**Hand-over after the visit to the net-service company**

They wash salmon cages from service boats and want a remotely operated net-cleaning robot, with a wheeled cradle to keep it in on deck. They would equip their own boats and sister companies' boats: 30 sets a year. Today they wash with hand-held rigs, which are slow and leave stripes.

**The work**
- Clean at least 1.25 m per pass without stripes, and 2,000 m² an hour.
- Work down to 100 m (IP68), on steep and slack netting, in currents up to 0.5 m/s.
- Nothing on the net side may catch or cut the net, and no fold of netting may be drawn into a propeller.
- The operator must see ahead, behind and along both sides.
- With its motors off, it must float level in sea water, close to neutral.

**What the boat gives**
- 600 V DC by tether, 13.6 kW at most at the robot.
- Sea water at 250 bar, up to 350 L/min, through a G3/4 connection.
- Pump, winch, console and emergency stop are on board already.

**Handling**
- The parking strip on deck is 1.2 m deep and 2.8 m wide. Robot and cradle must stand inside it, wherever the wheels point.
- Together they may weigh 600 kg, the limit of the quay's tail lift.
- The crane uses two slings. Either lifting point must hold the whole robot, 3.9 kN. So must a handle on top, by which the crew catches it in the water.
- Decks see -5 to +30 °C and constant salt spray.
- The crew must be able to change a propeller or a nozzle on deck with hand tools.

**Money**
They accept the price if our factory cost stays under 80,000 euros a set, cradle included. They expect small changes after the first season, and won't pay for new tooling each time.

## Design

**What pushes the robot off the net**

Water decides the first loads. At 250 bar a jet leaves at √(2 × 25 MPa / 1,025 kg/m³) = 221 m/s. With a discharge coefficient of 0.9, a 1.8 mm nozzle passes about 30 L/min, so ten nozzles take 300 of the pump's 350 L/min. Each jet reacts with 1,025 × 0.0005 × 221 = 113 N. Inclined at 45 degrees, it gives 80 N to spin its disc and 80 N that lifts the robot. Ten jets lift 800 N.

Moving at 0.4 m/s against a 0.5 m/s current, a front of 2.0 x 0.54 m drags about 0.5 × 1,025 × 1.2 × 1.08 × 0.9² = 540 N, before tether and hose.

**Staggered discs, so no stripes**

Four 370 mm discs in one row would be wide enough. But their jets meet the net on circles of only about 335 mm, which leaves 35 mm stripes. The jets of five discs in three rows overlap: by 78 mm between outer and front discs, and by 45 mm between front and rear ones. The discs cover 1.46 m, and their jets sweep 1.43 m. At that width 2,000 m²/h needs 0.39 m/s.

The jets spin the discs with 2 × 80 N × 0.16 m = 26 N m, so no disc needs a motor. The discs are smooth dishes that hide pipes and nozzles, and run 23 mm off the net.

**Pressing and crawling**

A free-swimming robot wanders, and its lanes would not join. Wheels load slack mesh in small spots. Two belts, each with a 1,000 mm flat run, spread the load and hold a straight lane. They stand outside the discs, where they leave the cleaning width whole.

Three thrusters press the robot on the net with about 600 N each. The 1,800 N less the jets' 800 N leaves 1,000 N, which acts 270 mm ahead of the idler axles and so within the belts' flat run. One large thruster could not correct a tilt; three in a triangle can.

With a friction of 0.5 the belts grip with 500 N, less than the 540 N of drag. Two more thrusters therefore push along the hull and blow out at the stern.

**One thruster, five times**

All five are alike: a frameless 2.5 kW motor, 9.2 N m at 2,600 rpm, drives a 207 mm propeller directly in a 212 mm duct. The motor is filled with oil held 0.5 bar above the sea, so its seals do not carry the depth.

The propeller is printed in PA12, which needs no mould at 150 a year. Each blade takes 150 N on a 45 mm arm, 6.7 N m. On the 14 mm thick root, with a section modulus of about 1,050 mm³, that is 6.4 MPa. A stainless hexagon hub, pinned to the shaft, drives it.

**Belts that cannot slip**

Each belt has a 430 W gearmotor with 24 N m, 48 at peak. On the drum's 82.8 mm pitch radius that is 290 N, 580 at peak, at 1.47 m/s. Disc springs keep 700 N in each run. With a friction of 0.2, a smooth drum would slip at about 430 N, so T20 teeth along both belt edges drive it.

The drum's shaft runs in a 6005 bearing and an outer bush. An Oldham coupling passes only torque, so the gearbox bears none of the belt's pull.

**A hull without moulds**

A moulded hull would load its tool on 30 sets a year, and each change would mean altering it. The cost aim rules that out. The side walls are routed from 70 mm HDPE, which floats. Deck and frames are laser-cut aluminium, and only the sculpted nose, camera pods and propellers are printed.

HDPE grows far more than aluminium: in 20 K the far end of a wall moves up to 1.7 mm on the frames. One round hole in the deck's flange locates each wall. The outer deck bolts have slots, and the M6 frame ties have 10 mm holes. Tracks and drives are bolted right through the wall.

**Floating level**

At 400 kg the robot must displace 390 litres. Foam lies high under the covers, and three stainless bars, about 43 kg, lie low under the nose. An HDPE skid with 40 mm rounds encloses them, so the net slides past.

**Water, power and data**

One manifold feeds five DN10 hoses, which are laid out with bends of at least 70 mm. Jet pipes of 16 x 10 mm see 25 × (8² + 5²) / (8² - 5²) = 57 MPa.

Thrusters run on 600 V; belts, lamps and cameras run on 48 V from a converter. Thruster connectors have M16 shells and belt connectors M20, so they cannot be swapped. The power box's 12 mm lid spans 106 mm; at 10 bar it sees 0.75 × 1.0 × (106 / 12)² = 59 MPa. Electronics for control sit in a tube with a 5 mm wall: 1.0 × 60 / 5 = 12 MPa.

Four cameras look ahead, astern and aft along each side.

**Standing it on a 1.2 m strip**

Lying down, the robot is 1.23 m long and does not fit. The cradle stands it nose up, leaning back 24 degrees on rubber pads. With its castors and their brake pedals turned outward, the cradle covers 1.09 x 2.56 m. It is welded from 3 mm steel tube.

Two swivel eyes at the bow hoist the robot nose up, on slings that a 760 mm spreader holds apart. If one takes all 3.9 kN, 32 mm from its rib, each of its block's two M10 screws is pulled by 3.9 × 32 / 20 / 2 = 3.1 kN.

The handle is a slot in the HDPE spine. The 23 mm bar above it bends with 3,900 × 190 / 8 = 93 N m, about 8.5 MPa.

**Building and servicing**

The deck comes first, with swivels, frames and control pod. Then follow the finished side walls with their tracks, the floats, the travel thrusters, the stern and the power box. The top frame goes on as one lid with covers and three thrusters. The discs are screwed on from below.

The rear pressing propellers come out after their collars. The spine overhangs the nose collar, so there it comes off first, with both window grilles. A travel propeller comes out through the stern after its grille and the slotted sheet beneath. It must be lowered a little to pass the stern frame's upper bar. Four screws free a disc and bare its nozzles.

**Check against the brief**

- Cleaning width 1.25 m: met, 1.43 m without gaps.
- 2,000 m²/h: the belts are fast enough, at up to 1.47 m/s; how clean the net gets at 0.39 m/s is to be tested.
- Current of 0.5 m/s: not shown. After the guards' losses assumed below, only 40 N are left for tether and hose, whose drag must be worked out; the thrust that the guards leave and the grip on slack netting are to be tested.
- 100 m, IP68: the housings are strong enough: the power box sees 59 MPa, up to 177 at screw holes, and 6061-T6 yields at 240. Cameras and lamps must be bought for 10 bar; seals and foam are to be tested under pressure.
- Net safety: to be tested. The deck's intake bars leave 28 mm gaps, and the 200 x 260 mm drain under the pod has no bars: it needs them too.
- Views: met ahead and along the sides; the stern camera looks out between the grille's slats, which is to be tested.
- Level and neutral: to be tested in a tank. I estimate the centre of buoyancy only 12 mm above that of gravity, so it rights itself slowly.
- 13.6 kW: not settled, even with a cap. Motors and lamps add up to 13.56 kW before losses, so the controller holds each travel thruster to 1.5 kW of supply. If the thrusters turn 85% of their supply into work and the rest 70%, the robot draws 7.5 / 0.85 + 1.06 / 0.7 + 2 × 1.5 = 13.3 kW; both shares are assumed, and must be measured to set the cap. A capped thruster still pushes with about 600 × (1.5 × 0.85 / 2.5)^(2/3) = 380 N.
- Water: met, 300 of 350 L/min. The 16 mm inlet runs at 25 m/s and costs a few bar.
- Parking strip: met, 1.09 x 2.56 m of 1.2 x 2.8.
- 600 kg: met, 500 kg.
- Lifting points and handle, 3.9 kN: met by calculation, with 3.1 kN on screws that yield at 12 or more, and 8.5 MPa in HDPE that yields at about 25; a proof load follows.
- -5 to +30 °C: the wall joints have room for it, 1.7 of 2 mm, assembled at 15 °C. The covers do not: between its outermost screws a front cover moves by 2 mm, and the holes leave 0.3, so they need slots and wider seams. The water must be drained before frost.
- Salt spray: to be tested. The cradle's steel relies on its paint.
- Propeller and nozzle changes: met for nozzles and the rear pressing propellers. The nose propeller takes longer, and the travel propellers' tight way out is to be tested; if they jam, their thrusters must sit 8 mm lower.
- 80,000 euros: not costed; the parts must be priced before release. Five like thrusters, routed and laser-cut sheet and printed fairings serve it.

Two weak spots stay open. The tracks keep the jets about 290 mm from a wall or corner; the buyer must say if hand-held rigs may clean there. Each swivel's lower bearing carries up to 25 MPa × π × 5² = 2 kN, so swivels are wear parts, whose bearing life must be worked out.

Two dangers I do not accept:

- Fingers in a propeller. Guards with 17 mm gaps, 27 mm above the blades, would not keep them out, nor do the stern slats alone, with 15 mm gaps about 50 mm from the travel propellers. So the guards have 7.6 mm gaps, and under the slats a sheet with 8 mm slots covers the opening before each travel propeller. Before the stern camera, slats and mesh stay open. The thrust that is left must be measured with the guards clean and clogged with growth. If they take a third of the pressing thrust, 400 N still press the robot on the net, 92 mm ahead of the idler axles, and the belts grip with 200 N. If they also take half of the travel thrusters' 2 × 380 N, that makes 200 + 380 = 580 N against the 540 N of drag. Jets, discs, belts and the deck's 28 mm intake gaps stay dangerous, so the robot must never be live on deck with people near. Each set needs a lockable switch for the boat, not in the model yet, which breaks the tether's 600 V and stops the pump. It is locked off while the crew handles the robot.
- A cradle that rolls, or a robot that falls out of it. All four castors have brakes, whose pedals reach 40 mm past the wheels. The robot only rests on its pads, so both must be lashed at sea. Four welded eyes hold the cradle to the deck. A 25 mm ratchet strap runs through the robot's handle to an eye on each guide post, and pulls the robot back and down on its pads. Tightened to 1 kN, it bends a post with at most 1.41 × 1,000 × 580 / 8,340 = 98 MPa, of S235's 235. The strap comes with each set; like the slings it is loose gear, and not drawn.

design.py (build123d, millimetres) builds the pieces and their assembly, and ends with product, the parts list, where each made piece names the folder of its shop programs. Its other words: bodies: what moves as one, the first standing still; joins: how the copies of a body hold; joints: a tree, each at 0 in the pose drawn; couples: gears, screws, belts and cables; cables: drawn only; order: each copy with the way it comes from, and how far; show: about six seconds of the product at work; yearly: how many are made in a year; spec: the ratings, loads, sizes and flows of such a product; drives: what moves each axis; balances: it walks, flies, swims or balances. Part 1 of 5:

FILE: design.py
"""Tracked net cleaning robot for fish cages, standing nose up in its wheeled cradle.

The robot's own frame: X across, Y along the spine to the nose, Z away from the net, which lies at Z = 0.
"""

import functools
from collections import defaultdict
from math import atan2, cos, degrees, hypot, pi, radians, sin, tan
from typing import NamedTuple

from build123d import *


# ---- Hull
TOP = 448  # upper face of the covers
COVER_T = 25
PLATE_T = 12  # every frame plate
FRAME_TOP = TOP - COVER_T
FRAME_Z = FRAME_TOP - PLATE_T
BAY = 780  # half the room between the side walls
WALL_T, WALL_FOOT, WALL_ROUND = 70, 15, 10
DECK_Z, DECK_T, DECK_BEND, DECK_FLANGE = 100, 6, 10, 62
DECK_TOP = DECK_Z + DECK_T
EDGE_BREAK = 0.3  # on cut edges that a hand meets, where the piece is too long to tumble
DECK_REAR, DECK_SHOULDER, DECK_NOSE, FLANGE_REAR = 6, 1000, 1175, 45
DECK_WINDOW = (150, 350, 480, 720)  # X from, to; Y from, to: it trims the robot to float
DECK_SLOT, TIE_HOLE = 17, 10  # in 20 K a wall moves on deck and frames by up to 1.7 from its middle bolt
FRAME_SCREWS_Y = (200, 380, 790, 870)
KEEL_X, KEEL_TOWER, KEEL_FRONT, KEEL_FEET_Y, KEEL_SCREWS_Y = 117, 715, 772, (60, 290, 560, 745), (266, 320, 727)
KEEL_IN, ANODE, ANODE_AT, ANODE_PITCH = KEEL_X - PLATE_T / 2, (80, 30, 20), (337, 350), 50
RIB_X, RIB_REAR, RIB_FEET_Y, RIB_SCREWS_Y = 420, 795, (830, 900, 970, 1030, 1110), (811, 900)
RIB_IN, RIB_OUT = RIB_X - PLATE_T / 2, RIB_X + PLATE_T / 2
LIFT_AT, LIFT_SHANK, LIFT_RING = (RIB_IN - 32, 1067, 282), 38, (38, 24, 6.5)  # the eye's seat; its ring's height, radius and half thickness
EYE_BLOCK, EYE_BLOCK_PITCH = (60, 40, 84), 52
INTAKE_Y, INTAKE_T, INTAKE_HALF, INTAKE_WING, INTAKE_FOOT = 1012, 4, 126, 160, 32
INTAKE_SLOTS, INTAKE_SLOT, INTAKE_PITCH, INTAKE_ROWS, INTAKE_WEB = 15, (11, 84), 16.5, 3, 8
INTAKE_TAB_X, INTAKE_TAB, INTAKE_TAB_HOLE, INTAKE_SCREWS = 126, 10, 11.5, [(x, INTAKE_Y + 16) for x in (-90, 0, 90)]
REAR_SLOPE, WALL_HEEL = 28, 145  # the stern leans so far; where the wall's rear edge meets the top
STERN_HEEL, STERN_H, STERN_TONGUE, STERN_POST = 171, 312, 353, 26
STERN_KEEL_SCREWS, STERN_WALL_SCREWS, STERN_STAY_SCREWS = (60, 180, 280), (90, 250), (60, 227)
SEAM_Y, BROW_Y, BOW_KNEE, BOW_ROUND, BOW_SLOPE = 940, 964, (1065, 411), 30, 24
STERN_FOOT, STERN_NOTCH = -4, (46, 33, 19)  # half the notch's width at the foot and at its top, and that height
SIDE_WINDOW = (430, 710, 265, 395)  # Y from, to; Z from, to

# ---- Covers and grilles
WINDOW_REAR, WINDOW_FRONT = 410, 740
SPINE_HALF, SPINE_REAR, SPINE_TOP, SPINE_CHAMFER = 64, 280, 513, 7
SPINE_NECK, SPINE_FLARE, SPINE_BLEND = 70, 10, 12  # half its width between the front covers, and the step to that
SPINE_SCREWS = [(x, y) for x in (-36, 36) for y in (440, 720)]
HANDLE_Y, HANDLE_Z, HANDLE_L, HANDLE_H = 600, 474, 190, 32
TAIL_BAND, TAIL_BOSS, TAIL_SCREWS, TAIL_END, TAIL_PROUD = 46, 535, [(-31, 247), (31, 247)], 150, 52
TAIL_T, TAIL_SHOULDER, TAIL_BEND, TAIL_CORNER, TAIL_SINK = 33, 490, 75, 8, 6
TAIL_KNEE_V, TAIL_SIDE_SCREW, TAIL_BLEND = 321, (185, 469), 10
EYE_V, EYE_POST_D, EYE_STUD_L, EYE_SHANK = 338, 24, 32, 17  # up the stern
SEAM = 0.5
REAR_EDGE, LOBE_ROOT, LOBE_TIP = 115, (350, 730), (435, 675)
LIP_H, LIP_W, LIP_ROUND = 50, 35, 30
LOBE_SCREWS, REAR_LAMP = [(502, 53), (600, 53)], (551, 53)
COVER_SCREWS = [(135, 170), (135, 390)]  # from below
FRONT_SCREWS = [(758, 757), (758, 905)]
PORT_AT, PORT_D = (693, 847), 54
NOSE_SPLIT, NOSE_FOOT, NOSE_SKIN = 172, 400, 5  # three pieces, to suit the printer
NOSE_APEX, NOSE_SWEEP, NOSE_TIP_R, NOSE_LEAN, NOSE_BLEND = 1138, 40, 100, 40, 20  # the flat top's outline, and the flank below it
NOSE_SCREWS = [(160, 958), (230, 956), (385, 956)]
VENTS, VENT_END, VENT_W = [(215 - 18 * k, 984 + 24 * k) for k in range(3)], 350, 9
BAR_D, BAR_PITCH, BAR_SEAT, BAR_FIT = 10, 22, 10, 10.2
STRIP = 22  # section of the white strips
STRIP_X = (SPINE_HALF + 2 + STRIP / 2, BAY - STRIP / 2)
WINDOW_BARS, STERN_BARS, STERN_GRILLE_V = 15, 8, 227
BAR_Z, STRIP_SCREW_X, WINDOW_SCREWS_Y, STERN_SCREWS_V = 14, 5, (-99, 99), (-66, 66)
SLAT_W, SLAT_T = 16, 4  # the stern's bars lie edge on to the travel thrusters' wash
BOW_STRIP_T, BOW_BARS, BOW_BAND = 20, 15, 28
MESH_H, MESH_T, MESH_CELL = 126, 3, (24, 42)
STERN_GUARD, STERN_GUARD_AT, STERN_GUARD_RIM, STERN_GUARD_SLOT = (290, 308), (265, 158), 13, (64, 8)  # a slot's length and width: it keeps fingers out
SIDE_GRILLE_T = 4

# ---- Thrusters: Z = 0 under the duct's flange
NOSE_DUCT, REAR_DUCT = (0, 892), (545, 260)
DUCTS = [NOSE_DUCT, (-REAR_DUCT[0], REAR_DUCT[1]), REAR_DUCT]
TRAVEL_X, TRAVEL_Y, TRAVEL_Z = 274, 192, 266  # behind the stern grille
STAY_X, STAY_FOOT_Y, STAY_SCREWS_Z = 423, 110, (140, 355)
BULKHEAD_TOP, BULKHEAD_OUT, BULKHEAD_FEET_X, BULKHEAD_TIES_Z = 404, 433, (190, 360), (125, 390)
DUCT_BORE, DUCT_D, DUCT_HOLE, DUCT_TOP, DUCT_FOOT = 212, 226, 228, 40, -72
LUG_R, LUG_T, FLANGE_R = 136, 8, 142
SPIDER_T, SPIDER_ARM, SPIDER_ARMS, DUCT_LEDGE = 12, 12, 5, 3
COLLAR_H, COLLAR_FOOT_R, COLLAR_RIM_R, COLLAR_MOUTH_R, COLLAR_SEAT = SPINE_TOP - TOP, 148, 131, 120, 26
GUARD_T, GUARD_Z, GUARD_R, GUARD_BAR, GUARD_PITCH, GUARD_BARS = 5, 55, 125, 3, 10.6, 22  # gaps of 7.6 keep fingers out
GUARD_KEY_D, GUARD_KEY_X = 14, 121
PROP_D, PROP_PITCH, PROP_BLADES, PROP_FOOT, PROP_TOP = 207, 110, 4, -1, 28
BLADE_SECTIONS = [(17, 30, 17), (45, 54, 10), (75, 78, 5.5), (PROP_D / 2 + 2, 100, 3.5)]  # radius, chord, thickness
PROP_BOSS_R, PROP_CHAMFER, BLADE_FILLET = 28, 1, 5
WASHER_D, WASHER_T = 40, 3
PROP_SEAT, PROP_MID, PROP_HEX, PROP_SHAFT_R = PROP_FOOT - WASHER_T, (PROP_FOOT + PROP_TOP) / 2, 22, 6
MOTOR_D, MOTOR_BORE, MOTOR_SCREW_R = 100, 84, 46
MOTOR_SEAT, TUBE_FRONT, TUBE_REAR, SHIELD_REAR, TAIL_TIP = -22, -30, -126, -160, -174
SHIELD_NOSE, SPIGOT_L, DRIVER_Z, OIL_SEAL_Z = -6, 9, -131, -16
STACK_FRONT, STACK_L, ROTOR_D, ROTOR_BORE = -48, 60, 48, 20
DRIVER_SCREWS, LEAD_HOLE, OIL_PORTS = [(-30, 0), (30, 0)], (0, 31), [(-26, 0), (26, 0)]

# ---- Cleaning heads: Z = 0 on the deck
OUTER_HEAD, FRONT_HEAD, REAR_HEAD = (547, 567), (290, 850), (0, 265)
HEADS = [(s * x, y) for x, y in (OUTER_HEAD, FRONT_HEAD) for s in (-1, 1)] + [REAR_HEAD]
DISC_D, DISC_T, DISC_RIM, DISC_BEND = 370, 4, 34, 12
SWIVEL_SPIGOT, SWIVEL_FOOT_R, SWIVEL_CAP_R = 56, 46, 30
SWIVEL_FOOT, SWIVEL_TOP, CAP_TOP, PORT_TOP = -18, 36, 54, 82
LOWER_RACE, UPPER_RACE, WEEP_Z, FACE_Z, CARTRIDGE_Z = -6, 13, 43, 45, 50
HUB_D, HUB_TOP, HUB_FOOT, HUB_SCREW_R, PIPE_Z = 60, -29, -79, 21, -57
HUB_PILOT_D, HUB_PILOT_L = 25, 5
HUB_CONE_D, HUB_CONE_L, HUB_CONE_ANGLE, NECK_D, NECK_L, HUB_RING = 19.8, 2.4, 15, 15.7, 3, (15.3, 2.2)  # port and stud end M18 x 1.5 to ISO 6149
JET_R, JET_ANGLE, PIPE_D, PIPE_BORE, PIPE_SOCKET, BLOCK_D, BLOCK_L, BLOCK_PORT = 160, 45, 16, 10, 10, 26, 34, 24
NOZZLE_SEAT, NOZZLE_FLAT_Z = 10, 15  # the nozzle's flat: from the block's axis, and from its socket end
PIPE_L = JET_R - BLOCK_PORT - HUB_D / 2 + 2 * PIPE_SOCKET
HOSE_D, HOSE_SLOT_END = 18, (395, 745)
MANIFOLD_L, MANIFOLD_W, MANIFOLD_V, GALLERY_V, GALLERY_W = 200, 60, 40, 62, -44
OUTLETS_X, INLET_X, MANIFOLD_SCREWS = (-84, -48, -12, 48, 84), -26, [(-57, 88), (57, 52)]
TETHER_AT, TETHER_FLANGE, TETHER_SCREW_PITCH, TETHER_BODY_D, TETHER_BOOT = (18, 127), (68, 44, 5), 54, 30, 60
TETHER_PLUG_D = 34
TETHER_HOLE = TETHER_PLUG_D + 2  # the lead's moulded plug passes through it

# ---- Tracks: X along the robot, Y from the axles' plane, Z outward from the wall's inner face
AXLE_Z, IDLER_Y, DRIVE_Y = 88, 80, 1080
DRUM_D, DRUM_L, DRUM_Z = 162.7, 116, 77
DRUM_TEETH, TOOTH_PITCH, TOOTH_H, TOOTH_ROOT, TOOTH_TIP, TOOTH_W = 26, 20, 5, 10.15, 6.5, 10  # T20 to DIN 7721
GAP_W, GAP_H, GAP_FLANK, GAP_ROUND = 11.5, 6.3, 20, 2.4
BELT_W, BELT_R, BELT_Z, RIB_H, BELT_RIBS = 110, 86, 80, 2, 180
STUDS, STUD_ROWS, STUD_PHASE = 15, (100, 170), 125
STUD_GROOVE_W, STUD_GROOVE_H, LUG_D, LUG_H = 15, 10, 13.5, 8
GUARD_PLATE_Z, GUARD_PLATE_T, GUARD_PLATE_R = 195, 20, 80
SHOE_L, SHOE_T, SHOE_LEAD, SHOE_BOLT_Y, SHOE_BOLT_PITCH, SHOE_BOLT_SINK, SHOE_NUT_SINK = 790, 40, 8, 56, 345, 12, 22
DOWEL_D, DOWEL_L, DOWEL_X = 10, 24, 372
DOWEL_PRESS, DOWEL_SLIP = DOWEL_D - 0.03, DOWEL_D + 0.03  # reamed blind, so that each dowel is also shut in
DOWEL_SEAT, DOWEL_SLOT = DOWEL_L / 2 + 1, (DOWEL_D + 4, DOWEL_D + 0.2)  # the depth of holes and slots; a slot's length and width
TRACK_MID = (IDLER_Y + DRIVE_Y) / 2
LOWER_BOLTS, DECK_BOLTS = ([(TRACK_MID + x, s * SHOE_BOLT_Y) for x in (-SHOE_BOLT_PITCH, 0, SHOE_BOLT_PITCH)] for s in (-1, 1))
FILLER_BOLTS = [(TRACK_MID + k * SHOE_BOLT_PITCH / 2, 0) for k in (-1, 1)]
SHOE_BOLTS = LOWER_BOLTS + DECK_BOLTS + FILLER_BOLTS
REAR_DOWELS, FRONT_DOWELS = ([(TRACK_MID + k * DOWEL_X, s * SHOE_BOLT_Y) for s in (-1, 1)] for k in (-1, 1))
SHOE_DOWELS = REAR_DOWELS + FRONT_DOWELS
PLATE_SLOTS, PLATE_DOWEL = SHOE_DOWELS[:-1], SHOE_DOWELS[-1]  # one round hole, next to the drive shaft, locates the track plate
TENSION_SLOT, TENSION_Z, STACK_DISCS, STACK_FITTED = (50, 25), (50, 205), 24, 24
BUSH_D, BUSH_L, BUSH_FLANGE_D, BUSH_FLANGE_T = 28, 21, 35, 1.5  # ISO 3547
DRIVE_NOSE, DRIVE_FLANGE, DRIVE_SCREW_R, CAN_SCREW_R, DRIVE_FACE, GEAR_SCREW_R = 80, 136, 58, 61, -36, 42
DRIVE_FLANGE_T, CAN_BORE, CAN_END, CAN_END_T, CAN_PORT_R, DRIVE_RACE, PIN_Z = 24, 100, -136, 16, 30, 46, 14
COUPLING_D, COUPLING_HUB_L, COUPLING_PIN_L, SLIDER_L, SLIDER_BORE, OUTPUT_D = 36, 20, 32, 16, 16, 14
COUPLING_PIN_D, COUPLING_PIN_PRESS = 6, 5.98  # ISO 2338 m6, and its reamed hole in the hub
TONGUE_W, TONGUE_H, TONGUE_PLAY = 8, 6, 0.1
KEY_W, KEY_H, KEY_L = 8, 7, 70  # DIN 6885
END_CAP_D, END_CAP_T, END_CAP_SPIGOT, END_CAP_SCREW_R = 68, 12, 44, 28

# ---- Floats and electrics
FLOAT_T = 75
FLOAT_TOP = DECK_TOP + 2 * FLOAT_T
STRAP_X, STRAP_W, STRAP_T, STRAP_BOLTS_Y = 686, 40, 5, (430, 770)
BLOCK_BOLT, BOW_FLOAT_BOLT, STERN_FLOAT_BOLT, BLOCK_WASHER_T, ROD_L = (361, 883), (603, 883), (720, 260), 3, 330
FLOAT_BLOCK, BOW_FLOAT, STERN_FLOAT = (130, 406, 795, 1005), (448, 758, 795, 1025), (548, 776, 153, 405)  # X from, to; Y from, to
FLOAT_FRONT, FLOAT_NOTCH, NUT_NOTCH = 1080, (320, 1015), (22, 40)  # room for eye block and floodlight, and for the walls' nuts
TRIM_BAR, TRIM_Y, TRIM_BARS, TRIM_BOLTS_X = (820, 100, 22), 1120, 3, (130, 380)
SKID, SKID_ROUND, SKID_RIM, SKID_POCKET, SKID_SCREWS, SKID_DRAINS_X = (908, 154, 75), 40, 6, (856, 102, 10), (120, 56), 419
BOX_L, BOX_W, BOX_H, BOX_Y, BOX_WALL, BOX_FLOOR, LID_T = 480, 150, 80, 440, 22, 12, 12
BOX_SCREWS_X, BOX_SCREW_Y = (60, KEEL_X, 175, 228), 68
THRUSTER_PORTS_X, BELT_PORT_X, BOX_PORT_Z, BOX_SEAL = (-200, -146, 32, 146, 200), 88, 60, (446, 116, 16)
BOX_SEAL_W, BOX_SEAL_H, LINK_X, BOX_INLET_X, BOX_VENT_X = 4, 2.3, -32, 36, -36
POWER_BOARD, POWER_BOARD_T, POWER_BOARD_X, POWER_BOARD_SCREWS = (170, 96), 3.2, 3, (160, 86)
POWER_OUTPUTS_X, POWER_PLUGS_Y, POWER_INLET, EARTH_PLUG = (-65, -39, -13, 13, 39, 65), 30, (33, -36), (77, -2)
EARTH_STUD, BOX_PROBE, CAN_HUB_X, CAN_HUB = (120, -44), (120, 40), 101, (20, 70, 14)
FUSE_X, FUSE_HOLDER = 120, (12, 50, 18)
CONVERTER_X, CONVERTER, BELT_DRIVERS_X, BELT_DRIVER = -151, (130, 90, 40), (150, 194), (40, 92, 36)
POD_D, POD_BORE, POD_L, POD_Y, POD_Z = 120, 111, 380, 520, 175
POD_FACE, POD_SPIGOT, POD_SCREW_Z, POD_MOUTH_D, POD_MOUTH_L, POD_RINGS = 8, 26, 5, 113, 10, (-15.5, -22)
POD_PORT_PITCH, POD_ROWS_Y, POD_ROW_PORTS, POD_ANODE, POD_VENT = 22, (-15, 4, 23, 42), (3, 4, 3, 2), (0, 25), (0, -15)
SADDLE_T, SADDLES_Y, SADDLE_HOSES, SADDLE_BOLT_X, SADDLE_GAP = 20, (355, 685), [(88, -15), (88, 20)], 68, 1.5
TRAY_T, TRAY_W, TRAY_L, TRAY_Y, TRAY_FLANGE, TRAY_SCREWS = 3, 96, 324, -24, (56, 23), [(-14, -38.5), (14, -38.5)]
BOARD, BOARD_SCREWS, BOARD_X, SWITCH_X, BOARD_T = (160, 90), (152, 82), 62, -85, 1.6
BOARD_PLUGS_X, SENSOR_PLUG, LEAK_PLUG, SWITCH_PLUG, CAN_PLUG, PROBE_AT = 66, (-42, 33), (-30, 33), (-54, -33), (52, -38), (-148, 43)
SIDE_POD = [(905, 0), (795, 60), (760, 0)]  # along the wall, out from it
SIDE_POD_Z, SIDE_POD_H, SIDE_POD_WALL, SIDE_POD_ROOM, SIDE_POD_SCREW = 330, 62, 9, 850, (868, 16)
UNIT_D, UNIT_L, CAMERA_FOOT, LAMP_FOOT, FLOOD_D, FLOOD_L, FLOOD_FOOT = 40, 50, 23, 34, 60, 70, 36
NOSE_CAMERA, NOSE_LAMP, REAR_CAMERA, FLOOD_AT = (0, 1080), (66, 1050), (148, 300), (1112, 200)

# ---- Cradle, in the room's frame
LEAN, ROBOT_AT = 24, (0, -58, 343)
BASE_HALF, BASE_Z, TUBE, TUBE_WALL, BEAM_W = 1160, 200, 80, 3, 100
BASE_TOP = BASE_Z + TUBE
BEAMS_Y, BEAM_HOLE, BEAM_HOLES_X = (-430, -190, 70), 14, (-984, -328, 328, 984)
LEG_X, LEG_DEPTH, LEG_FACE = 828, 60, 334
PAD_T, RAMP_PAD_L = 20, 280
REST_END, REST_PAD = 700, (56, 560)
POST, POST_Y, POST_FOOT, POST_KNEE, POST_FLARE, HORN_L, POST_PAD_L = 50, -17, 215, 922, 28, 130, 180
HORN_SCREW_Z, HORN_SCREW_SINK = 105, 3  # up the horn; the head lies so deep in the pad
CASTOR_X, CASTOR_PLATE, CASTOR_BOLTS, WHEEL_D, WHEEL_W, TRAIL = 1115, (104, 88, 10), (76, 60), 160, 42, 45
PEDAL = (20, 165, 40, 8)  # of a castor's brake: from, to, width, thickness
OUTRIGGER = 260  # the rear castors stand so far behind their beam
GUSSET_L, GUSSET_H, GUSSET_TOE, GUSSET_T, GUSSET_PITCH = 230, 64, 10, 5, 64
LASHING_EYE, LASHING_HOLE, STRAP_EYE_Z = (60, 115, 8), (26, 90), 860  # width, length, thickness; the hole's diameter and its place along the eye
CASTOR_TURN = {"left": 185, "right": 170}

# ---- Threads and holes
RING_GRIP, END_FLOAT = 0.005, 0.2  # on the radius of a pressed bearing ring; along a shaft between two shoulders
SLIP = 0.02  # off the radius of a shaft that a sleeve is glued on, or that slides into its seat
BUSH_PLAY = 0.1  # off the radius of a journal: pressed in and cold, its bush still has 0.11 on the diameter
PITCH = {3: 0.5, 4: 0.7, 5: 0.8, 6: 1, 8: 1.25, 10: 1.5, 12: 1.75, 16: 2}
DRILL_POINT = 0.3  # of a twist drill, in diameters
CLEARANCE = {3: 3.4, 4: 4.5, 5: 5.5, 6: 6.6, 8: 9, 10: 11, 12: 13.5, 16: 17.5}
COUNTERBORE = {4: 8, 5: 11, 6: 13, 10: 21}  # from M5 with room for a washer
WASHERS = {5: (5.3, 10, 1), 6: (6.4, 12, 1.6), 8: (8.4, 16, 1.6), 10: (10.5, 20, 2), 12: (13, 24, 2.5)}  # ISO 7089
WIDE_WASHERS, WIDE_SINK_D = {6: (6.4, 18, 1.6), 8: (8.4, 24, 2)}, {6: 22, 8: 25, 10: 25}  # ISO 7093; counterbores for these, and for the socket on an M10 nut
G18, G38, G12, G34 = (9.728, 0.907), (16.662, 1.337), (20.955, 1.814), (26.441, 1.814)  # ISO 228 pipe threads
M12F, M16F, M18F, M20F, M25F = (12, 1.5), (16, 1.5), (18, 1.5), (20, 1.5), (25, 1.5)
BEARINGS = {6002: (15, 32, 9, 20.4), 6005: (25, 47, 12, 32), 6202: (15, 35, 11, 21.4), 6204: (20, 47, 14, 28.6)}  # bore, outside, width, inner ring
CIRCLIPS = {35: (1.5, 37, 1.6, 3.4, 5.4), 47: (1.75, 49.5, 1.85, 4.4, 6.4)}  # DIN 472: thickness, the groove's diameter and width, the ring's and the lugs' depth
UP, DOWN, RIGHT, LEFT, FORE, AFT = (0, 0, 1), (0, 0, -1), (1, 0, 0), (-1, 0, 0), (0, 1, 0), (0, -1, 0)
SIDES = (-1, 1)
LOW = (Align.CENTER, Align.CENTER, Align.MIN)


class Hole(NamedTuple):
    at: tuple
    along: tuple
    d: float
    depth: float
    through: bool = False
    pitch: float = 0
    sink_d: float = 0
    sink: float = 0  # depth of the counterbore; none under a sink_d means a countersink

    @property
    def core(self):
        """The drill's diameter."""
        core = self.d - self.pitch
        return core if not self.pitch else round(core, 1) if core < 13 else round(2 * core) / 2

    @property
    def drilled(self):
        return self.depth + (0 if self.through else 2 * self.pitch)


def clear(at, along, m, depth, sink=0):
    """A clearance hole right through, counterbored if sink is given."""
    return Hole(at, along, CLEARANCE[m], depth, True, 0, COUNTERBORE[m] if sink else 0, sink)


def countersunk(at, along, m, depth):
    return Hole(at, along, CLEARANCE[m], depth, True, 0, 2.25 * m)


def tapped(at, along, thread, depth, through=False):
    d, pitch = thread if isinstance(thread, tuple) else (thread, PITCH[thread])
    return Hole(at, along, d, depth, through, pitch)


def drill(holes):
    """Cuts the holes out of the part that is being built."""
    for stage in range(3):
        cutters = []
        for h in holes:
            mouth = Plane(origin=h.at, z_dir=h.along)
            if stage == 0:
                cutters.append(Solid.make_cylinder(h.d / 2, h.depth, mouth))
            elif stage == 1 and h.drilled > h.depth:
                cutters.append(Solid.make_cylinder(h.core / 2, h.drilled, mouth))
            if stage == 1 and not h.through:
                cutters.append(Solid.make_cone(h.core / 2, 0, DRILL_POINT * h.core, mouth.offset(h.drilled)))
            if stage == 2 and h.sink:
                cutters.append(Solid.make_cylinder(h.sink_d / 2, h.sink, mouth))
            elif stage == 2 and h.sink_d:
                cutters.append(Solid.make_cone(h.sink_d / 2, h.d / 2, (h.sink_d - h.d) / 2, mouth))
        if cutters:
            add(cutters, mode=Mode.SUBTRACT)


def cut_edges(sheet):
    """The edges round both sides of a folded sheet, along its flats and bends. Screw holes lie under their heads, and are left out."""
    skins = list(sheet.faces().sort_by(SortBy.AREA)[-2:])
    for skin in skins:
        for edge in skin.edges().filter_by(GeomType.LINE):
            middle = edge @ 0.5
            skins += [f for f in sheet.faces() if f not in skins and edge in f.edges() and f.normal_at(middle).dot(skin.normal_at(middle)) > 0.99]
    rims = [e for skin in skins for e in skin.edges() if not (e.is_closed and e.radius < CLEARANCE[12] / 2)]
    return [e for e in rims if rims.count(e) == 1]


def outline(points, plane=Plane.XY):
    """A face through (u, v) or (u, v, corner radius)."""
    with BuildSketch() as sketch:
        with BuildLine():
            Polyline([p[:2] for p in points], close=True)
        make_face()
        for u, v, radius in (p for p in points if len(p) == 3):
            fillet(sketch.vertices().sort_by_distance((u, v, 0))[0], radius)
    face = sketch.sketch.face()
    return plane * (face if face.normal_at().Z > 0 else -face)


def window(u0, u1, v0, v1, radius):
    return outline([(u0, v0, radius), (u1, v0, radius), (u1, v1, radius), (u0, v1, radius)])


def both_halves(points):
    """The right half of an outline, from the centre line round to the centre line, and its mirror image."""
    return points + [(-p[0], *p[1:]) for p in reversed(points) if p[0]]


def chamfered(profile):
    """A turned profile of (r, z) or (r, z, chamfer), as plain corners."""
    corners = []
    for k, p in enumerate(profile):
        if len(p) == 2:
            corners.append(p)
            continue
        for q in (profile[k - 1], profile[(k + 1) % len(profile)]):
            share = p[2] / hypot(q[0] - p[0], q[1] - p[1])
            corners.append((p[0] + (q[0] - p[0]) * share, p[1] + (q[1] - p[1]) * share))
    return corners


def half_section(profile):
    return outline(chamfered(profile), Plane.XZ)


def circle_of(radius, count, start=0):
    return [(radius * cos(radians(start + 360 * k / count)), radius * sin(radians(start + 360 * k / count))) for k in range(count)]


def corners_of(length, width):
    return [(a * length / 2, b * width / 2) for a in SIDES for b in SIDES]


def mirrored(points):
    return [(s * x, y) for x, y in points for s in SIDES]


def row(count, pitch):
    return [(k - (count - 1) / 2) * pitch for k in range(count)]


def heel(z, at_top):
    """Y, at height z, of a line that leans with the stern."""
    return at_top - (TOP - z) * tan(radians(REAR_SLOPE))


def bow(z):
    """Y of the hull's sloping front at height z."""
    return BOW_KNEE[0] + (BOW_KNEE[1] - z) * tan(radians(BOW_SLOPE))


STERN = Plane(origin=(0, heel(DECK_TOP, STERN_HEEL), DECK_TOP), x_dir=RIGHT, z_dir=(0, -cos(radians(REAR_SLOPE)), sin(radians(REAR_SLOPE))))
LUGS = circle_of(LUG_R, 4, 45)


def on_stern(v, w):
    """(Y, Z) of the point v up the stern frame and w out from its face."""
    return tuple(STERN.from_local_coords((0, v, w)))[1:]


def bow_line(inset):
    """The four corners of the hull's front, inset from its surface: at the seam, the brow, the knee and the foot."""
    bevel = atan2(TOP - BOW_KNEE[1], BOW_KNEE[0] - BROW_Y)
    face = radians(90 - BOW_SLOPE)
    reach = inset / cos((face - bevel) / 2)
    knee = (BOW_KNEE[0] - reach * sin((face + bevel) / 2), BOW_KNEE[1] - reach * cos((face + bevel) / 2))
    return (SEAM_Y, TOP - inset), (BROW_Y - inset * tan(bevel / 2), TOP - inset), knee, (bow(170) - inset / sin(face), 170)


def along_bow(inset, distances):
    """Points at these distances from the seam, on the rounded line that is inset from the hull's front."""
    path = FilletPolyline(*bow_line(inset), radius=BOW_ROUND - inset).wire()
    if (path @ 0).X > (path @ 1).X:
        distances = [path.length - d for d in distances]
    return [tuple(path @ (d / path.length))[:2] for d in distances]


BOW_BAR_POINTS = along_bow(8, [9 + 21.5 * k for k in range(BOW_BARS)])
BOW_STRIP_SCREWS = along_bow(20, (95, 280))


# ======== Hull. Upright plates are drawn with the robot's Y and Z as their own X and Y.
SIDE_GRILLE_SCREWS = [(y, z) for y in (SIDE_WINDOW[0] - 12, SIDE_WINDOW[1] + 12) for z in (SIDE_WINDOW[2] + 10, SIDE_WINDOW[3] - 10)]
SIDE_POD_SCREWS = [(SIDE_POD_SCREW[0], SIDE_POD_Z + s * SIDE_POD_SCREW[1]) for s in SIDES]
DRIVE_SCREWS = circle_of(DRIVE_SCREW_R, 4, 45)
WALL_TIES = [(y, FRAME_Z + PLATE_T / 2) for y in FRAME_SCREWS_Y] + [on_stern(v, -PLATE_T / 2) for v in STERN_WALL_SCREWS]
WALL_SINK = 15


def dowel_hole(at, along, d):
    return Hole(at, along, d, DOWEL_SEAT)


def dowel_slots_sketch(points, z):
    """They hold a dowel across the track, and leave it free along it.."""
    with BuildSketch(Plane.XY.offset(z)) as sketch:
        with Locations(*points):
            SlotOverall(*DOWEL_SLOT)
    return sketch.sketch


def wall_slots_sketch():
    return dowel_slots_sketch([(y, AXLE_Z + z) for y, z in REAR_DOWELS], WALL_T)


def side_wall_holes():
    """Track, drive, deck and frames are all bolted right through: no thread in the wall carries more than the side grille or the pod."""
    def sunk(at, along, d, m, sink):
        return Hole(at, along, d, WALL_T, True, 0, WIDE_SINK_D[m], sink)

    return ([sunk((y, z, WALL_T), DOWN, TIE_HOLE, 6, WALL_SINK) for y, z in WALL_TIES] + [clear((y, z, WALL_T), DOWN, 6, WALL_T, WALL_SINK) for y, z in BOW_STRIP_SCREWS]
            + [sunk((y, AXLE_Z + z, 0), UP, CLEARANCE[10], 10, SHOE_NUT_SINK) for y, z in LOWER_BOLTS + FILLER_BOLTS]
            + [clear((y, AXLE_Z + z, WALL_T), DOWN, 10, WALL_T) for y, z in DECK_BOLTS] + [dowel_hole((y, AXLE_Z + z, WALL_T), DOWN, DOWEL_SLIP) for y, z in FRONT_DOWELS]
            + [sunk((DRIVE_Y + y, AXLE_Z + z, WALL_T), DOWN, CLEARANCE[8], 8, WALL_SINK) for y, z in DRIVE_SCREWS]
            + [tapped((y, z, WALL_T), DOWN, 5, 20) for y, z in SIDE_GRILLE_SCREWS + SIDE_POD_SCREWS]
            + [clear((0, AXLE_Z, TENSION_Z[0]), RIGHT, 8, IDLER_Y)])


def side_wall_sketch():
    with BuildSketch() as sketch:
        add(outline([(0, WALL_FOOT, 50), (bow(150), WALL_FOOT, 90), (bow(150), 150, 60), (*BOW_KNEE, BOW_ROUND), (BROW_Y, TOP, BOW_ROUND),
                     (WALL_HEEL, TOP, 40), (0, TOP - WALL_HEEL / tan(radians(REAR_SLOPE)), 60)]))
        add(window(*SIDE_WINDOW, 15), mode=Mode.SUBTRACT)
        add(window(SIDE_POD[2][0] + 14, SIDE_POD_ROOM, SIDE_POD_Z - 26, SIDE_POD_Z + 26, 12), mode=Mode.SUBTRACT)  # behind the side pod
        with Locations((DRIVE_Y, AXLE_Z)):
            Circle(DRIVE_NOSE / 2 + 0.1, mode=Mode.SUBTRACT)
        with Locations((IDLER_Y, AXLE_Z)):
            SlotOverall(*TENSION_SLOT, mode=Mode.SUBTRACT)
    return sketch.sketch


@functools.cache
def make_side_wall_right():
    with BuildPart() as wall:
        extrude(side_wall_sketch(), WALL_T, dir=UP)
        fillet(wall.faces().sort_by(Axis.Z)[-1].outer_wire().edges(), WALL_ROUND)
        extrude(wall_slots_sketch(), DOWEL_SEAT, dir=DOWN, mode=Mode.SUBTRACT)
        drill(side_wall_holes())
    return wall.part


def make_side_wall_left():
    with BuildPart() as wall:
        add(make_side_wall_right())
        mirror(about=Plane.XY, mode=Mode.REPLACE)
    return wall.part


SWIVEL_FEET = circle_of(SWIVEL_FOOT_R, 4, 45)
DECK_FEET = mirrored([(KEEL_X, y) for y in KEEL_FEET_Y] + [(RIB_X, y) for y in RIB_FEET_Y] + [(SADDLE_HOSES[0][0], y) for y in SADDLES_Y])
BULKHEAD_MID = TRAVEL_Y + PLATE_T / 2
STAY_FOOT, BULKHEAD_FEET = (STAY_X, STAY_FOOT_Y), [(x, BULKHEAD_MID) for x in BULKHEAD_FEET_X]
FLOAT_RODS = [BLOCK_BOLT, BOW_FLOAT_BOLT, STERN_FLOAT_BOLT]
FLOAT_BOLTS = [(STRAP_X, y) for y in STRAP_BOLTS_Y] + FLOAT_RODS
TRIM_BOLTS = mirrored([(x, TRIM_Y) for x in TRIM_BOLTS_X])
DECK_FLAT = BAY - DECK_T - DECK_BEND


def deck_sketch():
    """The deck between its two bends, with a barred intake under each duct, a drain under the pod and a window under each float.."""
    with BuildSketch() as intake:
        Circle(DUCT_BORE / 2 + 4)
        with GridLocations(36, 0, 5, 1):
            Rectangle(8, DUCT_HOLE, mode=Mode.SUBTRACT)
        fillet(intake.vertices(), 3)
    with BuildSketch() as sketch:
        add(outline(both_halves([(0, DECK_REAR), (DECK_FLAT - 40, DECK_REAR), (DECK_FLAT - DECK_T, FLANGE_REAR, DECK_T), (DECK_FLAT, FLANGE_REAR), (DECK_FLAT, DECK_SHOULDER),
                                 (RIB_OUT + 14, DECK_SHOULDER, 20), (RIB_OUT + 14, DECK_NOSE, 20), (0, DECK_NOSE)])[1:]))
        with Locations(*DUCTS):
            add(intake.sketch, mode=Mode.SUBTRACT)
        add(window(-100, 100, SADDLES_Y[0] + 40, SADDLES_Y[1] - 30, 20), mode=Mode.SUBTRACT)
        for s in SIDES:
            add(window(s * DECK_WINDOW[0], s * DECK_WINDOW[1], *DECK_WINDOW[2:], 30), mode=Mode.SUBTRACT)
        with Locations(*HEADS):
            Circle(SWIVEL_SPIGOT / 2 + 0.5, mode=Mode.SUBTRACT)
            with Locations(*SWIVEL_FEET):
                Circle(CLEARANCE[6] / 2, mode=Mode.SUBTRACT)
        with Locations(*DECK_FEET, *mirrored([STAY_FOOT, *BULKHEAD_FEET]), *INTAKE_SCREWS):
            Circle(CLEARANCE[6] / 2, mode=Mode.SUBTRACT)
        with Locations(*TRIM_BOLTS):
            Circle(CLEARANCE[10] / 2, mode=Mode.SUBTRACT)
        with Locations(*mirrored(FLOAT_BOLTS)):
            Circle(CLEARANCE[8] / 2, mode=Mode.SUBTRACT)
    return sketch.sketch


def flange_holes_sketch():
    """Along the robot and up the flange: a round hole for the wall's middle bolt, slots for the outer two."""
    with BuildSketch() as sketch:
        for y, z in DECK_BOLTS:
            with Locations((y, AXLE_Z + z - DECK_Z)):
                if y == TRACK_MID:
                    Circle(CLEARANCE[10] / 2)
                else:
                    SlotOverall(DECK_SLOT, CLEARANCE[10])
    return sketch.sketch


def make_deck():
    with BuildPart() as deck:
        extrude(deck_sketch(), DECK_T, dir=UP)
        for s in SIDES:
            flange = outline([(s * DECK_FLAT, 0), (s * BAY, 0), (s * BAY, DECK_FLANGE), (s * (BAY - DECK_T), DECK_FLANGE),
                              (s * (BAY - DECK_T), DECK_T + DECK_BEND), (s * DECK_FLAT, DECK_T + DECK_BEND)])
            with BuildSketch(Plane.XZ.offset(-FLANGE_REAR)):
                with Locations((s * DECK_FLAT, DECK_T + DECK_BEND)):
                    Circle(DECK_T + DECK_BEND)
                    Circle(DECK_BEND, mode=Mode.SUBTRACT)
                add(flange, mode=Mode.INTERSECT)
                with Locations((s * (BAY - DECK_T / 2), DECK_T + DECK_BEND)):
                    Rectangle(DECK_T, DECK_FLANGE - DECK_T - DECK_BEND, align=(Align.CENTER, Align.MIN))
            extrude(amount=DECK_SHOULDER - FLANGE_REAR, dir=FORE)
        chamfer(cut_edges(deck.part), EDGE_BREAK)
        extrude(Plane.YZ * flange_holes_sketch(), BAY, both=True, mode=Mode.SUBTRACT)
    return deck.part


TRIM_H = TRIM_BARS * TRIM_BAR[2]
TRIM_HOLES = [countersunk((x, 0, TRIM_BAR[2]), DOWN, 10, TRIM_BAR[2]) for x, _ in TRIM_BOLTS] + [tapped((*p, TRIM_BAR[2]), DOWN, 8, TRIM_BAR[2], True) for p in corners_of(*SKID_SCREWS)]
SKID_HOLES = ([countersunk((*p, 0), UP, 8, SKID[2] - TRIM_H) for p in corners_of(*SKID_SCREWS)]
              + [Hole((s * SKID_DRAINS_X, 0, SKID[2] - TRIM_H), DOWN, 6, SKID[2] - TRIM_H, True) for s in SIDES])


def make_trim_bar():
    """Trim weight under the nose: with it the robot swims level, and rights itself.."""
    with BuildPart() as bar:
        Box(*TRIM_BAR, align=LOW)
        drill(TRIM_HOLES)
    return bar.part


def skid_sketch():
    with BuildSketch() as sketch:
        RectangleRounded(*SKID[:2], SKID_ROUND + 1)
    return sketch.sketch


def make_trim_skid():
    """A tub round the trim bars, on whose rounded face folds, seams and ropes of the net slide under the robot.."""
    with BuildPart() as skid:
        extrude(skid_sketch(), SKID[2], dir=UP)
        fillet(skid.faces().sort_by(Axis.Z)[0].edges(), SKID_ROUND)
        fillet(skid.faces().sort_by(Axis.Z)[-1].edges(), SKID_RIM)
        with BuildSketch(Plane.XY.offset(SKID[2])):
            RectangleRounded(*SKID_POCKET)
        extrude(amount=-TRIM_H, mode=Mode.SUBTRACT)
        drill(SKID_HOLES)
    return skid.part


INTAKE_FLAT, INTAKE_TOP = 2 * INTAKE_T, FRAME_Z - 3 - DECK_TOP
INTAKE_HOLES = [tapped((x, 0, INTAKE_Y - y), FORE, 6, INTAKE_T, True) for x, y in INTAKE_SCREWS]
NOSE_CABLES_X = (NOSE_CAMERA[0], NOSE_LAMP[0], 6 * INTAKE_PITCH)  # of the camera, the lamps and the floodlights


def intake_sketch():
    """The grille above its bend: X across, Y up from the deck. Five slots are open at the top, so that the nose's cables are laid in with their plugs on."""
    (width, length), wing, tab, tip = INTAKE_SLOT, FLOAT_TOP + 2 - DECK_TOP, (INTAKE_TAB_X + INTAKE_TAB / 2, INTAKE_TAB_X - INTAKE_TAB / 2), FRAME_TOP - 1 - DECK_TOP
    with BuildSketch() as sketch:
        add(outline(both_halves([(INTAKE_HALF, INTAKE_FLAT), (INTAKE_HALF, wing), (INTAKE_WING, wing, 5), (INTAKE_WING, INTAKE_TOP, 5),
                                 (tab[0], INTAKE_TOP), (tab[0], tip, 4), (tab[1], tip, 4), (tab[1], INTAKE_TOP)])))
        with Locations((0, (INTAKE_TOP + INTAKE_FLAT) / 2 + 2)):
            with GridLocations(INTAKE_PITCH, length + INTAKE_WEB, INTAKE_SLOTS, INTAKE_ROWS):
                SlotOverall(length, width, rotation=90, mode=Mode.SUBTRACT)
        with Locations(*mirrored([(x, INTAKE_TOP) for x in NOSE_CABLES_X])):
            Rectangle(width, length, mode=Mode.SUBTRACT)
    return sketch.sketch


def make_intake_grille():
    """Shuts the tunnel between the floats, by which the nose thruster draws from the bow, against ropes, fish and fingers. Its foot is screwed to the deck,
    and its two tabs stand in the top frame.."""
    with BuildPart() as grille:
        extrude(intake_sketch(), INTAKE_T, dir=UP)
        with BuildSketch(Plane.YZ):
            with Locations((INTAKE_FLAT, -INTAKE_T)):
                Circle(2 * INTAKE_T)
                Circle(INTAKE_T, mode=Mode.SUBTRACT)
                Rectangle(2 * INTAKE_T, 2 * INTAKE_T, align=(Align.MAX, Align.MIN), mode=Mode.INTERSECT)
            with Locations((0, -INTAKE_T)):
                Rectangle(INTAKE_T, INTAKE_FOOT - 2 * INTAKE_T, align=(Align.MIN, Align.MAX))
        extrude(amount=INTAKE_HALF, both=True)
        chamfer(cut_edges(grille.part), EDGE_BREAK)
        drill(INTAKE_HOLES)
    return grille.part


WINDOW_MID = (WINDOW_REAR + WINDOW_FRONT) / 2
STRIP_SCREWS_X = (STRIP_X[0] - STRIP_SCREW_X, STRIP_X[1] + STRIP_SCREW_X)
COLLAR_SCREWS = [(x + u, y + v) for x, y in DUCTS for u, v in LUGS]


def top_frame_holes():
    tapped_here = ([(p, 6) for p in COLLAR_SCREWS + mirrored(LOBE_SCREWS) + TAIL_SCREWS] + [(p, 8) for p in mirrored(FRONT_SCREWS)]
                   + [(p, 4) for p in mirrored([(x, WINDOW_MID + y) for x in STRIP_SCREWS_X for y in WINDOW_SCREWS_Y])])
    passing = ([(p, 6) for p in mirrored([(KEEL_X, y) for y in KEEL_SCREWS_Y] + [(RIB_X, y) for y in RIB_SCREWS_Y] + [REAR_LAMP, NOSE_LAMP, *COVER_SCREWS]) + [NOSE_CAMERA]]
               + [(p, 10) for p in SPINE_SCREWS] + [(p, 4) for p in mirrored(NOSE_SCREWS)])
    return ([tapped((*p, PLATE_T), DOWN, m, PLATE_T, True) for p, m in tapped_here] + [clear((*p, PLATE_T), DOWN, m, PLATE_T) for p, m in passing]
            + [tapped((s * BAY, y, PLATE_T / 2), (-s, 0, 0), 6, 18) for s in SIDES for y in FRAME_SCREWS_Y]
            + [Hole((s * INTAKE_TAB_X, INTAKE_Y - INTAKE_T / 2, PLATE_T), DOWN, INTAKE_TAB_HOLE, PLATE_T, True) for s in SIDES])


def make_top_frame():
    """Carries the covers, the three ducts and the spine.."""
    rear, toe, inner, tab = REAR_EDGE + LIP_W + 3, LIP_W + 3, STRIP_X[0] + STRIP / 2, KEEL_X + 16
    opening = [(inner, WINDOW_REAR), (BAY - STRIP, WINDOW_REAR), (BAY - STRIP, WINDOW_FRONT + 2), (tab, WINDOW_FRONT + 2), (tab, KEEL_TOWER), (inner, KEEL_TOWER)]
    with BuildPart() as frame:
        with BuildSketch():
            add(outline(both_halves([(SPINE_HALF + 2, 180, 6), (SPINE_HALF + 2, rear), (LOBE_ROOT[0] + 20, rear, 50), (LOBE_TIP[0] + 20, toe, 15), (LOBE_TIP[1] - 25, toe, 15),
                                     (LOBE_ROOT[1] - 25, rear, 50), (BAY, rear), (BAY, SEAM_Y - 2), (RIB_OUT, SEAM_Y - 2), (RIB_OUT, 970, 6), (170, 970, 20),
                                     (130, 1034, 20), (30, NOSE_CAMERA[1] + 18, 20)])))
            with Locations(*DUCTS):
                Circle(DUCT_HOLE / 2, mode=Mode.SUBTRACT)
            for s in SIDES:
                add(outline([(s * x, y, 8) for x, y in opening]), mode=Mode.SUBTRACT)
                for x0, x1, y0, y1 in ((150, 400, 190, 370), (160, 390, 785, 905), (450, 730, 785, 905)):
                    add(window(s * x0, s * x1, y0, y1, 25), mode=Mode.SUBTRACT)
            with Locations(*mirrored([STERN_FLOAT_BOLT])):
                Circle(15, mode=Mode.SUBTRACT)
        extrude(amount=PLATE_T)
        drill(top_frame_holes())
    return frame.part


ANODE_SCREWS = [(ANODE_AT[0], ANODE_AT[1] + z) for z in row(2, ANODE_PITCH)]
STERN_INSIDE, INTO_STERN = STERN_HEEL + PLATE_T / cos(radians(REAR_SLOPE)), (-STERN.z_dir.Y, -STERN.z_dir.Z, 0)


def keel_holes():
    mid = PLATE_T / 2
    return ([tapped((y, DECK_TOP, mid), FORE, 6, 18) for y in KEEL_FEET_Y] + [tapped((y, FRAME_Z, mid), AFT, 6, 19) for y in KEEL_SCREWS_Y]
            + [tapped((BOX_Y + s * BOX_SCREW_Y, FLOAT_TOP, mid), AFT, 6, 21) for s in SIDES]
            + [tapped((*on_stern(v, -PLATE_T), mid), INTO_STERN, 6, 18) for v in STERN_KEEL_SCREWS]
            + [clear((BULKHEAD_MID, z, PLATE_T), DOWN, 6, PLATE_T) for z in BULKHEAD_TIES_Z] + [tapped((*p, PLATE_T), DOWN, 6, PLATE_T, True) for p in ANODE_SCREWS])


def make_keel():
    """Two of them tie deck, stern and top frame together, and carry the power box.."""
    tower = BOX_Y - BOX_W / 2 - 10
    with BuildPart() as keel:
        with BuildSketch():
            add(outline([(heel(DECK_TOP, STERN_INSIDE), DECK_TOP), (KEEL_FRONT, DECK_TOP), (KEEL_FRONT, FRAME_Z), (KEEL_TOWER, FRAME_Z), (KEEL_TOWER, FLOAT_TOP, 10),
                         (tower, FLOAT_TOP, 6), (tower, FRAME_Z), (heel(FRAME_Z, STERN_INSIDE), FRAME_Z)]))
            add(outline([(95, 145, 15), (315, 145, 20), (315, 370, 20), (215, 370, 20)]), mode=Mode.SUBTRACT)
            add(window(400, 715, 145, 205, 20), mode=Mode.SUBTRACT)
        extrude(amount=PLATE_T)
        drill(keel_holes())
    return keel.part


def make_anode():
    with BuildPart() as anode:
        Box(*ANODE, align=LOW)
        chamfer(anode.faces().sort_by(Axis.Z)[-1].edges(), 4)
        drill([clear((x, 0, ANODE[2]), DOWN, 6, ANODE[2]) for x in row(2, ANODE_PITCH)])
    return anode.part

EYE_BLOCK_MID = (LIFT_AT[1] - EYE_BLOCK[1] / 2, LIFT_AT[2])
EYE_BLOCK_SCREWS = [(EYE_BLOCK_MID[0], EYE_BLOCK_MID[1] + z) for z in row(2, EYE_BLOCK_PITCH)]
EYE_BLOCK_HOLES = ([tapped((RIB_IN - LIFT_AT[0], EYE_BLOCK[1] / 2, 0), AFT, 16, EYE_BLOCK[1], True)]
                   + [tapped((0, 0, z), RIGHT, 10, 30) for z in row(2, EYE_BLOCK_PITCH)])


def rib_holes():
    mid = PLATE_T / 2
    return ([tapped((y, DECK_TOP, mid), FORE, 6, 18) for y in RIB_FEET_Y] + [tapped((y, FRAME_Z, mid), AFT, 6, 19) for y in RIB_SCREWS_Y]
            + [clear((*p, PLATE_T), DOWN, 6, PLATE_T) for p in (*BOW_STRIP_SCREWS, FLOOD_AT)] + [clear((*p, PLATE_T), DOWN, 10, PLATE_T) for p in EYE_BLOCK_SCREWS])


def make_rib():
    """Carries a lifting eye, and hands its pull to deck and top frame.."""
    with BuildPart() as rib:
        with BuildSketch():
            add(outline([(RIB_REAR, DECK_TOP), (DECK_NOSE - 5, DECK_TOP), (bow(170), 170, 20), (bow(NOSE_FOOT - 2), NOSE_FOOT - 2), (1055, NOSE_FOOT - 2), (1040, FRAME_Z), (RIB_REAR, FRAME_Z)]))
            add(window(825, 945, 145, 372, 25), mode=Mode.SUBTRACT)
        extrude(amount=PLATE_T)
        drill(rib_holes())
    return rib.part


def make_eye_block():
    """Sets a lifting eye forward of the vent panel's lip, so that its sling rises clear from level to nose up, and is shackled in the open.."""
    with BuildPart() as block:
        Box(*EYE_BLOCK, align=(Align.MIN, Align.CENTER, Align.CENTER))
        drill(EYE_BLOCK_HOLES)
    return block.part


def make_lifting_eye():
    """It swivels to the pull. A spreader 760 long keeps the two slings upright.."""
    high, radius, thick = LIFT_RING
    with BuildPart() as eye:
        Cylinder(8, LIFT_SHANK, align=(Align.CENTER, Align.CENTER, Align.MAX))
        Cylinder(17.5, 16, align=LOW)
        with Locations((0, 0, high)):
            Torus(radius, thick, rotation=(90, 0, 0))
    return eye.part


def bulkhead_holes():
    """X and Y are the robot's X and Z."""
    mid = PLATE_T / 2
    return ([tapped((TRAVEL_X + u, TRAVEL_Z + v, PLATE_T), DOWN, 6, PLATE_T, True) for u, v in LUGS] + [clear((STAY_X, z, PLATE_T), DOWN, 6, PLATE_T) for z in STAY_SCREWS_Z]
            + [tapped((KEEL_X + mid, z, mid), RIGHT, 6, 18) for z in BULKHEAD_TIES_Z] + [tapped((x, DECK_TOP, mid), FORE, 6, 18) for x in BULKHEAD_FEET_X])


def make_bulkhead():
    """Holds a travel thruster, which draws through the window and blows straight out of the stern.."""
    inner = KEEL_X + PLATE_T / 2
    with BuildPart() as bulkhead:
        with BuildSketch():
            add(outline([(inner, DECK_TOP), (BULKHEAD_OUT, DECK_TOP), (BULKHEAD_OUT, BULKHEAD_TOP, 30), (inner, BULKHEAD_TOP)]))
            with Locations((TRAVEL_X, TRAVEL_Z)):
                Circle(DUCT_HOLE / 2, mode=Mode.SUBTRACT)
        extrude(amount=PLATE_T)
        drill(bulkhead_holes())
    return bulkhead.part


def stay_holes():
    mid = PLATE_T / 2
    return ([tapped((STAY_FOOT_Y, DECK_TOP, mid), FORE, 6, 18), clear((*REAR_CAMERA, PLATE_T), DOWN, 6, PLATE_T)] + [tapped((TRAVEL_Y, z, mid), LEFT, 6, 18) for z in STAY_SCREWS_Z]
            + [tapped((*on_stern(v, -PLATE_T), mid), INTO_STERN, 6, 18) for v in STERN_STAY_SCREWS])


def make_stay():
    """Ties a bulkhead's outer edge to deck and stern.."""
    top = on_stern(STERN_H, -PLATE_T)
    with BuildPart() as stay:
        extrude(outline([(heel(DECK_TOP, STERN_INSIDE), DECK_TOP), (TRAVEL_Y, DECK_TOP), (TRAVEL_Y, top[1]), top]), PLATE_T, dir=UP)
        drill(stay_holes())
    return stay.part


MESH_X = (STERN_GUARD_AT[0] + STERN_GUARD[0] / 2 + 2, BAY - 2)
MESH_SCREWS = [(x, v) for x in (MESH_X[0] + 12, MESH_X[1] - 12) for v in (8, MESH_H - 8)]
STERN_GUARD_HOLES = [(s * (STERN_GUARD[0] - STERN_GUARD_RIM) / 2, v) for s in SIDES for v in (-142, 0, 142)]
STERN_GUARD_SCREWS = [(STERN_GUARD_AT[0] + x, STERN_GUARD_AT[1] + v) for x, v in STERN_GUARD_HOLES]
STERN_STRIPS_X = (STRIP_X[0], STAY_X, STRIP_X[1])
STERN_TIES = mirrored([(KEEL_X, v) for v in STERN_KEEL_SCREWS] + [(STAY_X, v) for v in STERN_STAY_SCREWS])
TETHER_SCREWS = [(TETHER_AT[0] + x, TETHER_AT[1]) for x in row(2, TETHER_SCREW_PITCH)]


def stern_frame_holes():
    return ([countersunk((*p, 0), DOWN, 6, PLATE_T) for p in STERN_TIES]
            + [clear((*p, 0), DOWN, 8, PLATE_T) for p in MANIFOLD_SCREWS] + [clear((0, EYE_V, 0), DOWN, 12, PLATE_T)]
            + [tapped((*p, 0), DOWN, 4, PLATE_T, True) for p in mirrored([(x, STERN_GRILLE_V + v) for x in STERN_STRIPS_X for v in STERN_SCREWS_V] + STERN_GUARD_SCREWS)]
            + [tapped((*p, 0), DOWN, 5, PLATE_T, True) for p in mirrored(MESH_SCREWS) + TETHER_SCREWS]
            + [tapped((s * BAY, v, -PLATE_T / 2), (-s, 0, 0), 6, STRIP, True) for s in SIDES for v in STERN_WALL_SCREWS])


def stern_frame_sketch():
    with BuildSketch() as sketch:
        add(outline(both_halves([(*STERN_NOTCH[1:], 5), (STERN_NOTCH[0], STERN_FOOT), (BAY, STERN_FOOT), (BAY, STERN_H), (SPINE_HALF - 6, STERN_H, 6), (SPINE_HALF - 6, STERN_TONGUE, 10)])))
        for s in SIDES:
            add(window(s * (KEEL_X + 16), s * (STERN_GUARD_AT[0] + STERN_GUARD[0] / 2 - STERN_GUARD_RIM), 20, STERN_H - 16, 10), mode=Mode.SUBTRACT)
            for v0, v1 in ((20, MESH_H - 20), (MESH_H + 12, STERN_H - 16)):
                add(window(s * (STAY_X + STERN_POST / 2), s * (BAY - STRIP), v0, v1, 10), mode=Mode.SUBTRACT)
        with Locations(TETHER_AT):
            Circle(TETHER_HOLE / 2, mode=Mode.SUBTRACT)
        with Locations((INLET_X, GALLERY_V)):
            Circle(20, mode=Mode.SUBTRACT)
    return sketch.sketch


def make_stern_frame():
    with BuildPart() as frame:
        extrude(stern_frame_sketch(), PLATE_T, dir=DOWN)
        chamfer(frame.faces().filter_by(Plane.XY).edges(), EDGE_BREAK)
        drill(stern_frame_holes())
    return frame.part


def float_sketch():
    """One layer of the right-hand float; turned over, it is the left one. Closed-cell PVC foam for 100 m."""
    inner, outer, bay, rear, intake = KEEL_X + 11, DECK_FLAT - 2, STAY_X + 22, 90, 420
    with BuildSketch() as sketch:
        add(outline([(bay, rear, 15), (outer, rear, 10), (outer, DECK_SHOULDER, 10), (RIB_OUT + 10, DECK_SHOULDER, 10), (RIB_OUT + 10, RIB_REAR - 5, 12), (RIB_IN - 10, RIB_REAR - 5, 12),
                     (RIB_IN - 10, FLOAT_NOTCH[1], 15), (*FLOAT_NOTCH, 12), (FLOAT_NOTCH[0], FLOAT_FRONT, 15), (inner, FLOAT_FRONT, 15),
                     (inner, FRONT_HEAD[1] + 25, 10), (FRONT_HEAD[0], FRONT_HEAD[1] + 25), (FRONT_HEAD[0], FRONT_HEAD[1] - 25),
                     (190, FRONT_HEAD[1] - 25, 30), (155, KEEL_FRONT, 30), (155, 530, 20), (inner, 505, 20), (inner, intake, 10), (bay, intake, 20)]))
        for at, d in ((REAR_DUCT, DUCT_D), (OUTER_HEAD, 152), (FRONT_HEAD, 120)):
            with Locations(at):
                Circle(d / 2, mode=Mode.SUBTRACT)
        SlotCenterPoint([(a + b) / 2 for a, b in zip(OUTER_HEAD, HOSE_SLOT_END)], HOSE_SLOT_END, 46, mode=Mode.SUBTRACT)
        with Locations(*[(outer, y) for y, _ in DECK_BOLTS]):
            RectangleRounded(2 * NUT_NOTCH[0], NUT_NOTCH[1], 12, mode=Mode.SUBTRACT)
    return sketch.sketch


def float_holes(*points):
    return [Hole((*p, FLOAT_T), DOWN, 10, FLOAT_T, True) for p in points]


def make_float():
    with BuildPart() as slab:
        extrude(float_sketch(), FLOAT_T, dir=UP)
        drill(float_holes(*FLOAT_BOLTS))
    return slab.part


def make_float_block():
    """Stacked on the floats under the covers, as are the next two: foam that lies high keeps the robot upright.."""
    with BuildPart() as block:
        extrude(window(*FLOAT_BLOCK, 25), FLOAT_T, dir=UP)
        drill(float_holes(BLOCK_BOLT))
    return block.part


def make_bow_float():
    with BuildPart() as block:
        extrude(window(*BOW_FLOAT, 25), FLOAT_T, dir=UP)
        drill(float_holes(BOW_FLOAT_BOLT))
    return block.part


def make_stern_float():
    x0, x1, y0, y1 = STERN_FLOAT
    with BuildPart() as block:
        with BuildSketch():
            add(outline([(x0, y0), (x1, y0), (x1, y1), (x0, y1)]))
            with Locations(REAR_DUCT):
                Circle(DUCT_D / 2 + 3, mode=Mode.SUBTRACT)
            fillet(vertices(), 6)
        extrude(amount=FLOAT_T)
        drill(float_holes(STERN_FLOAT_BOLT))
    return block.part


STRAP_L = STRAP_BOLTS_Y[1] - STRAP_BOLTS_Y[0] + 36


def make_float_strap():
    with BuildPart() as strap:
        with BuildSketch():
            RectangleRounded(STRAP_W, STRAP_L, 5)
            with GridLocations(0, STRAP_BOLTS_Y[1] - STRAP_BOLTS_Y[0], 1, 2):
                Circle(CLEARANCE[8] / 2, mode=Mode.SUBTRACT)
        extrude(amount=STRAP_T)
    return strap.part


def make_float_washer():
    """Spreads a bolt's pull on the foam.."""
    with BuildPart() as washer:
        with BuildSketch():
            Circle(40)
            Circle(CLEARANCE[8] / 2, mode=Mode.SUBTRACT)
        extrude(amount=BLOCK_WASHER_T)
    return washer.part


# ======== Covers, spine and grilles
COVER_IN = SPINE_HALF + SEAM
COVER_OUT = BAY - SEAM
COVER_SINK = 8
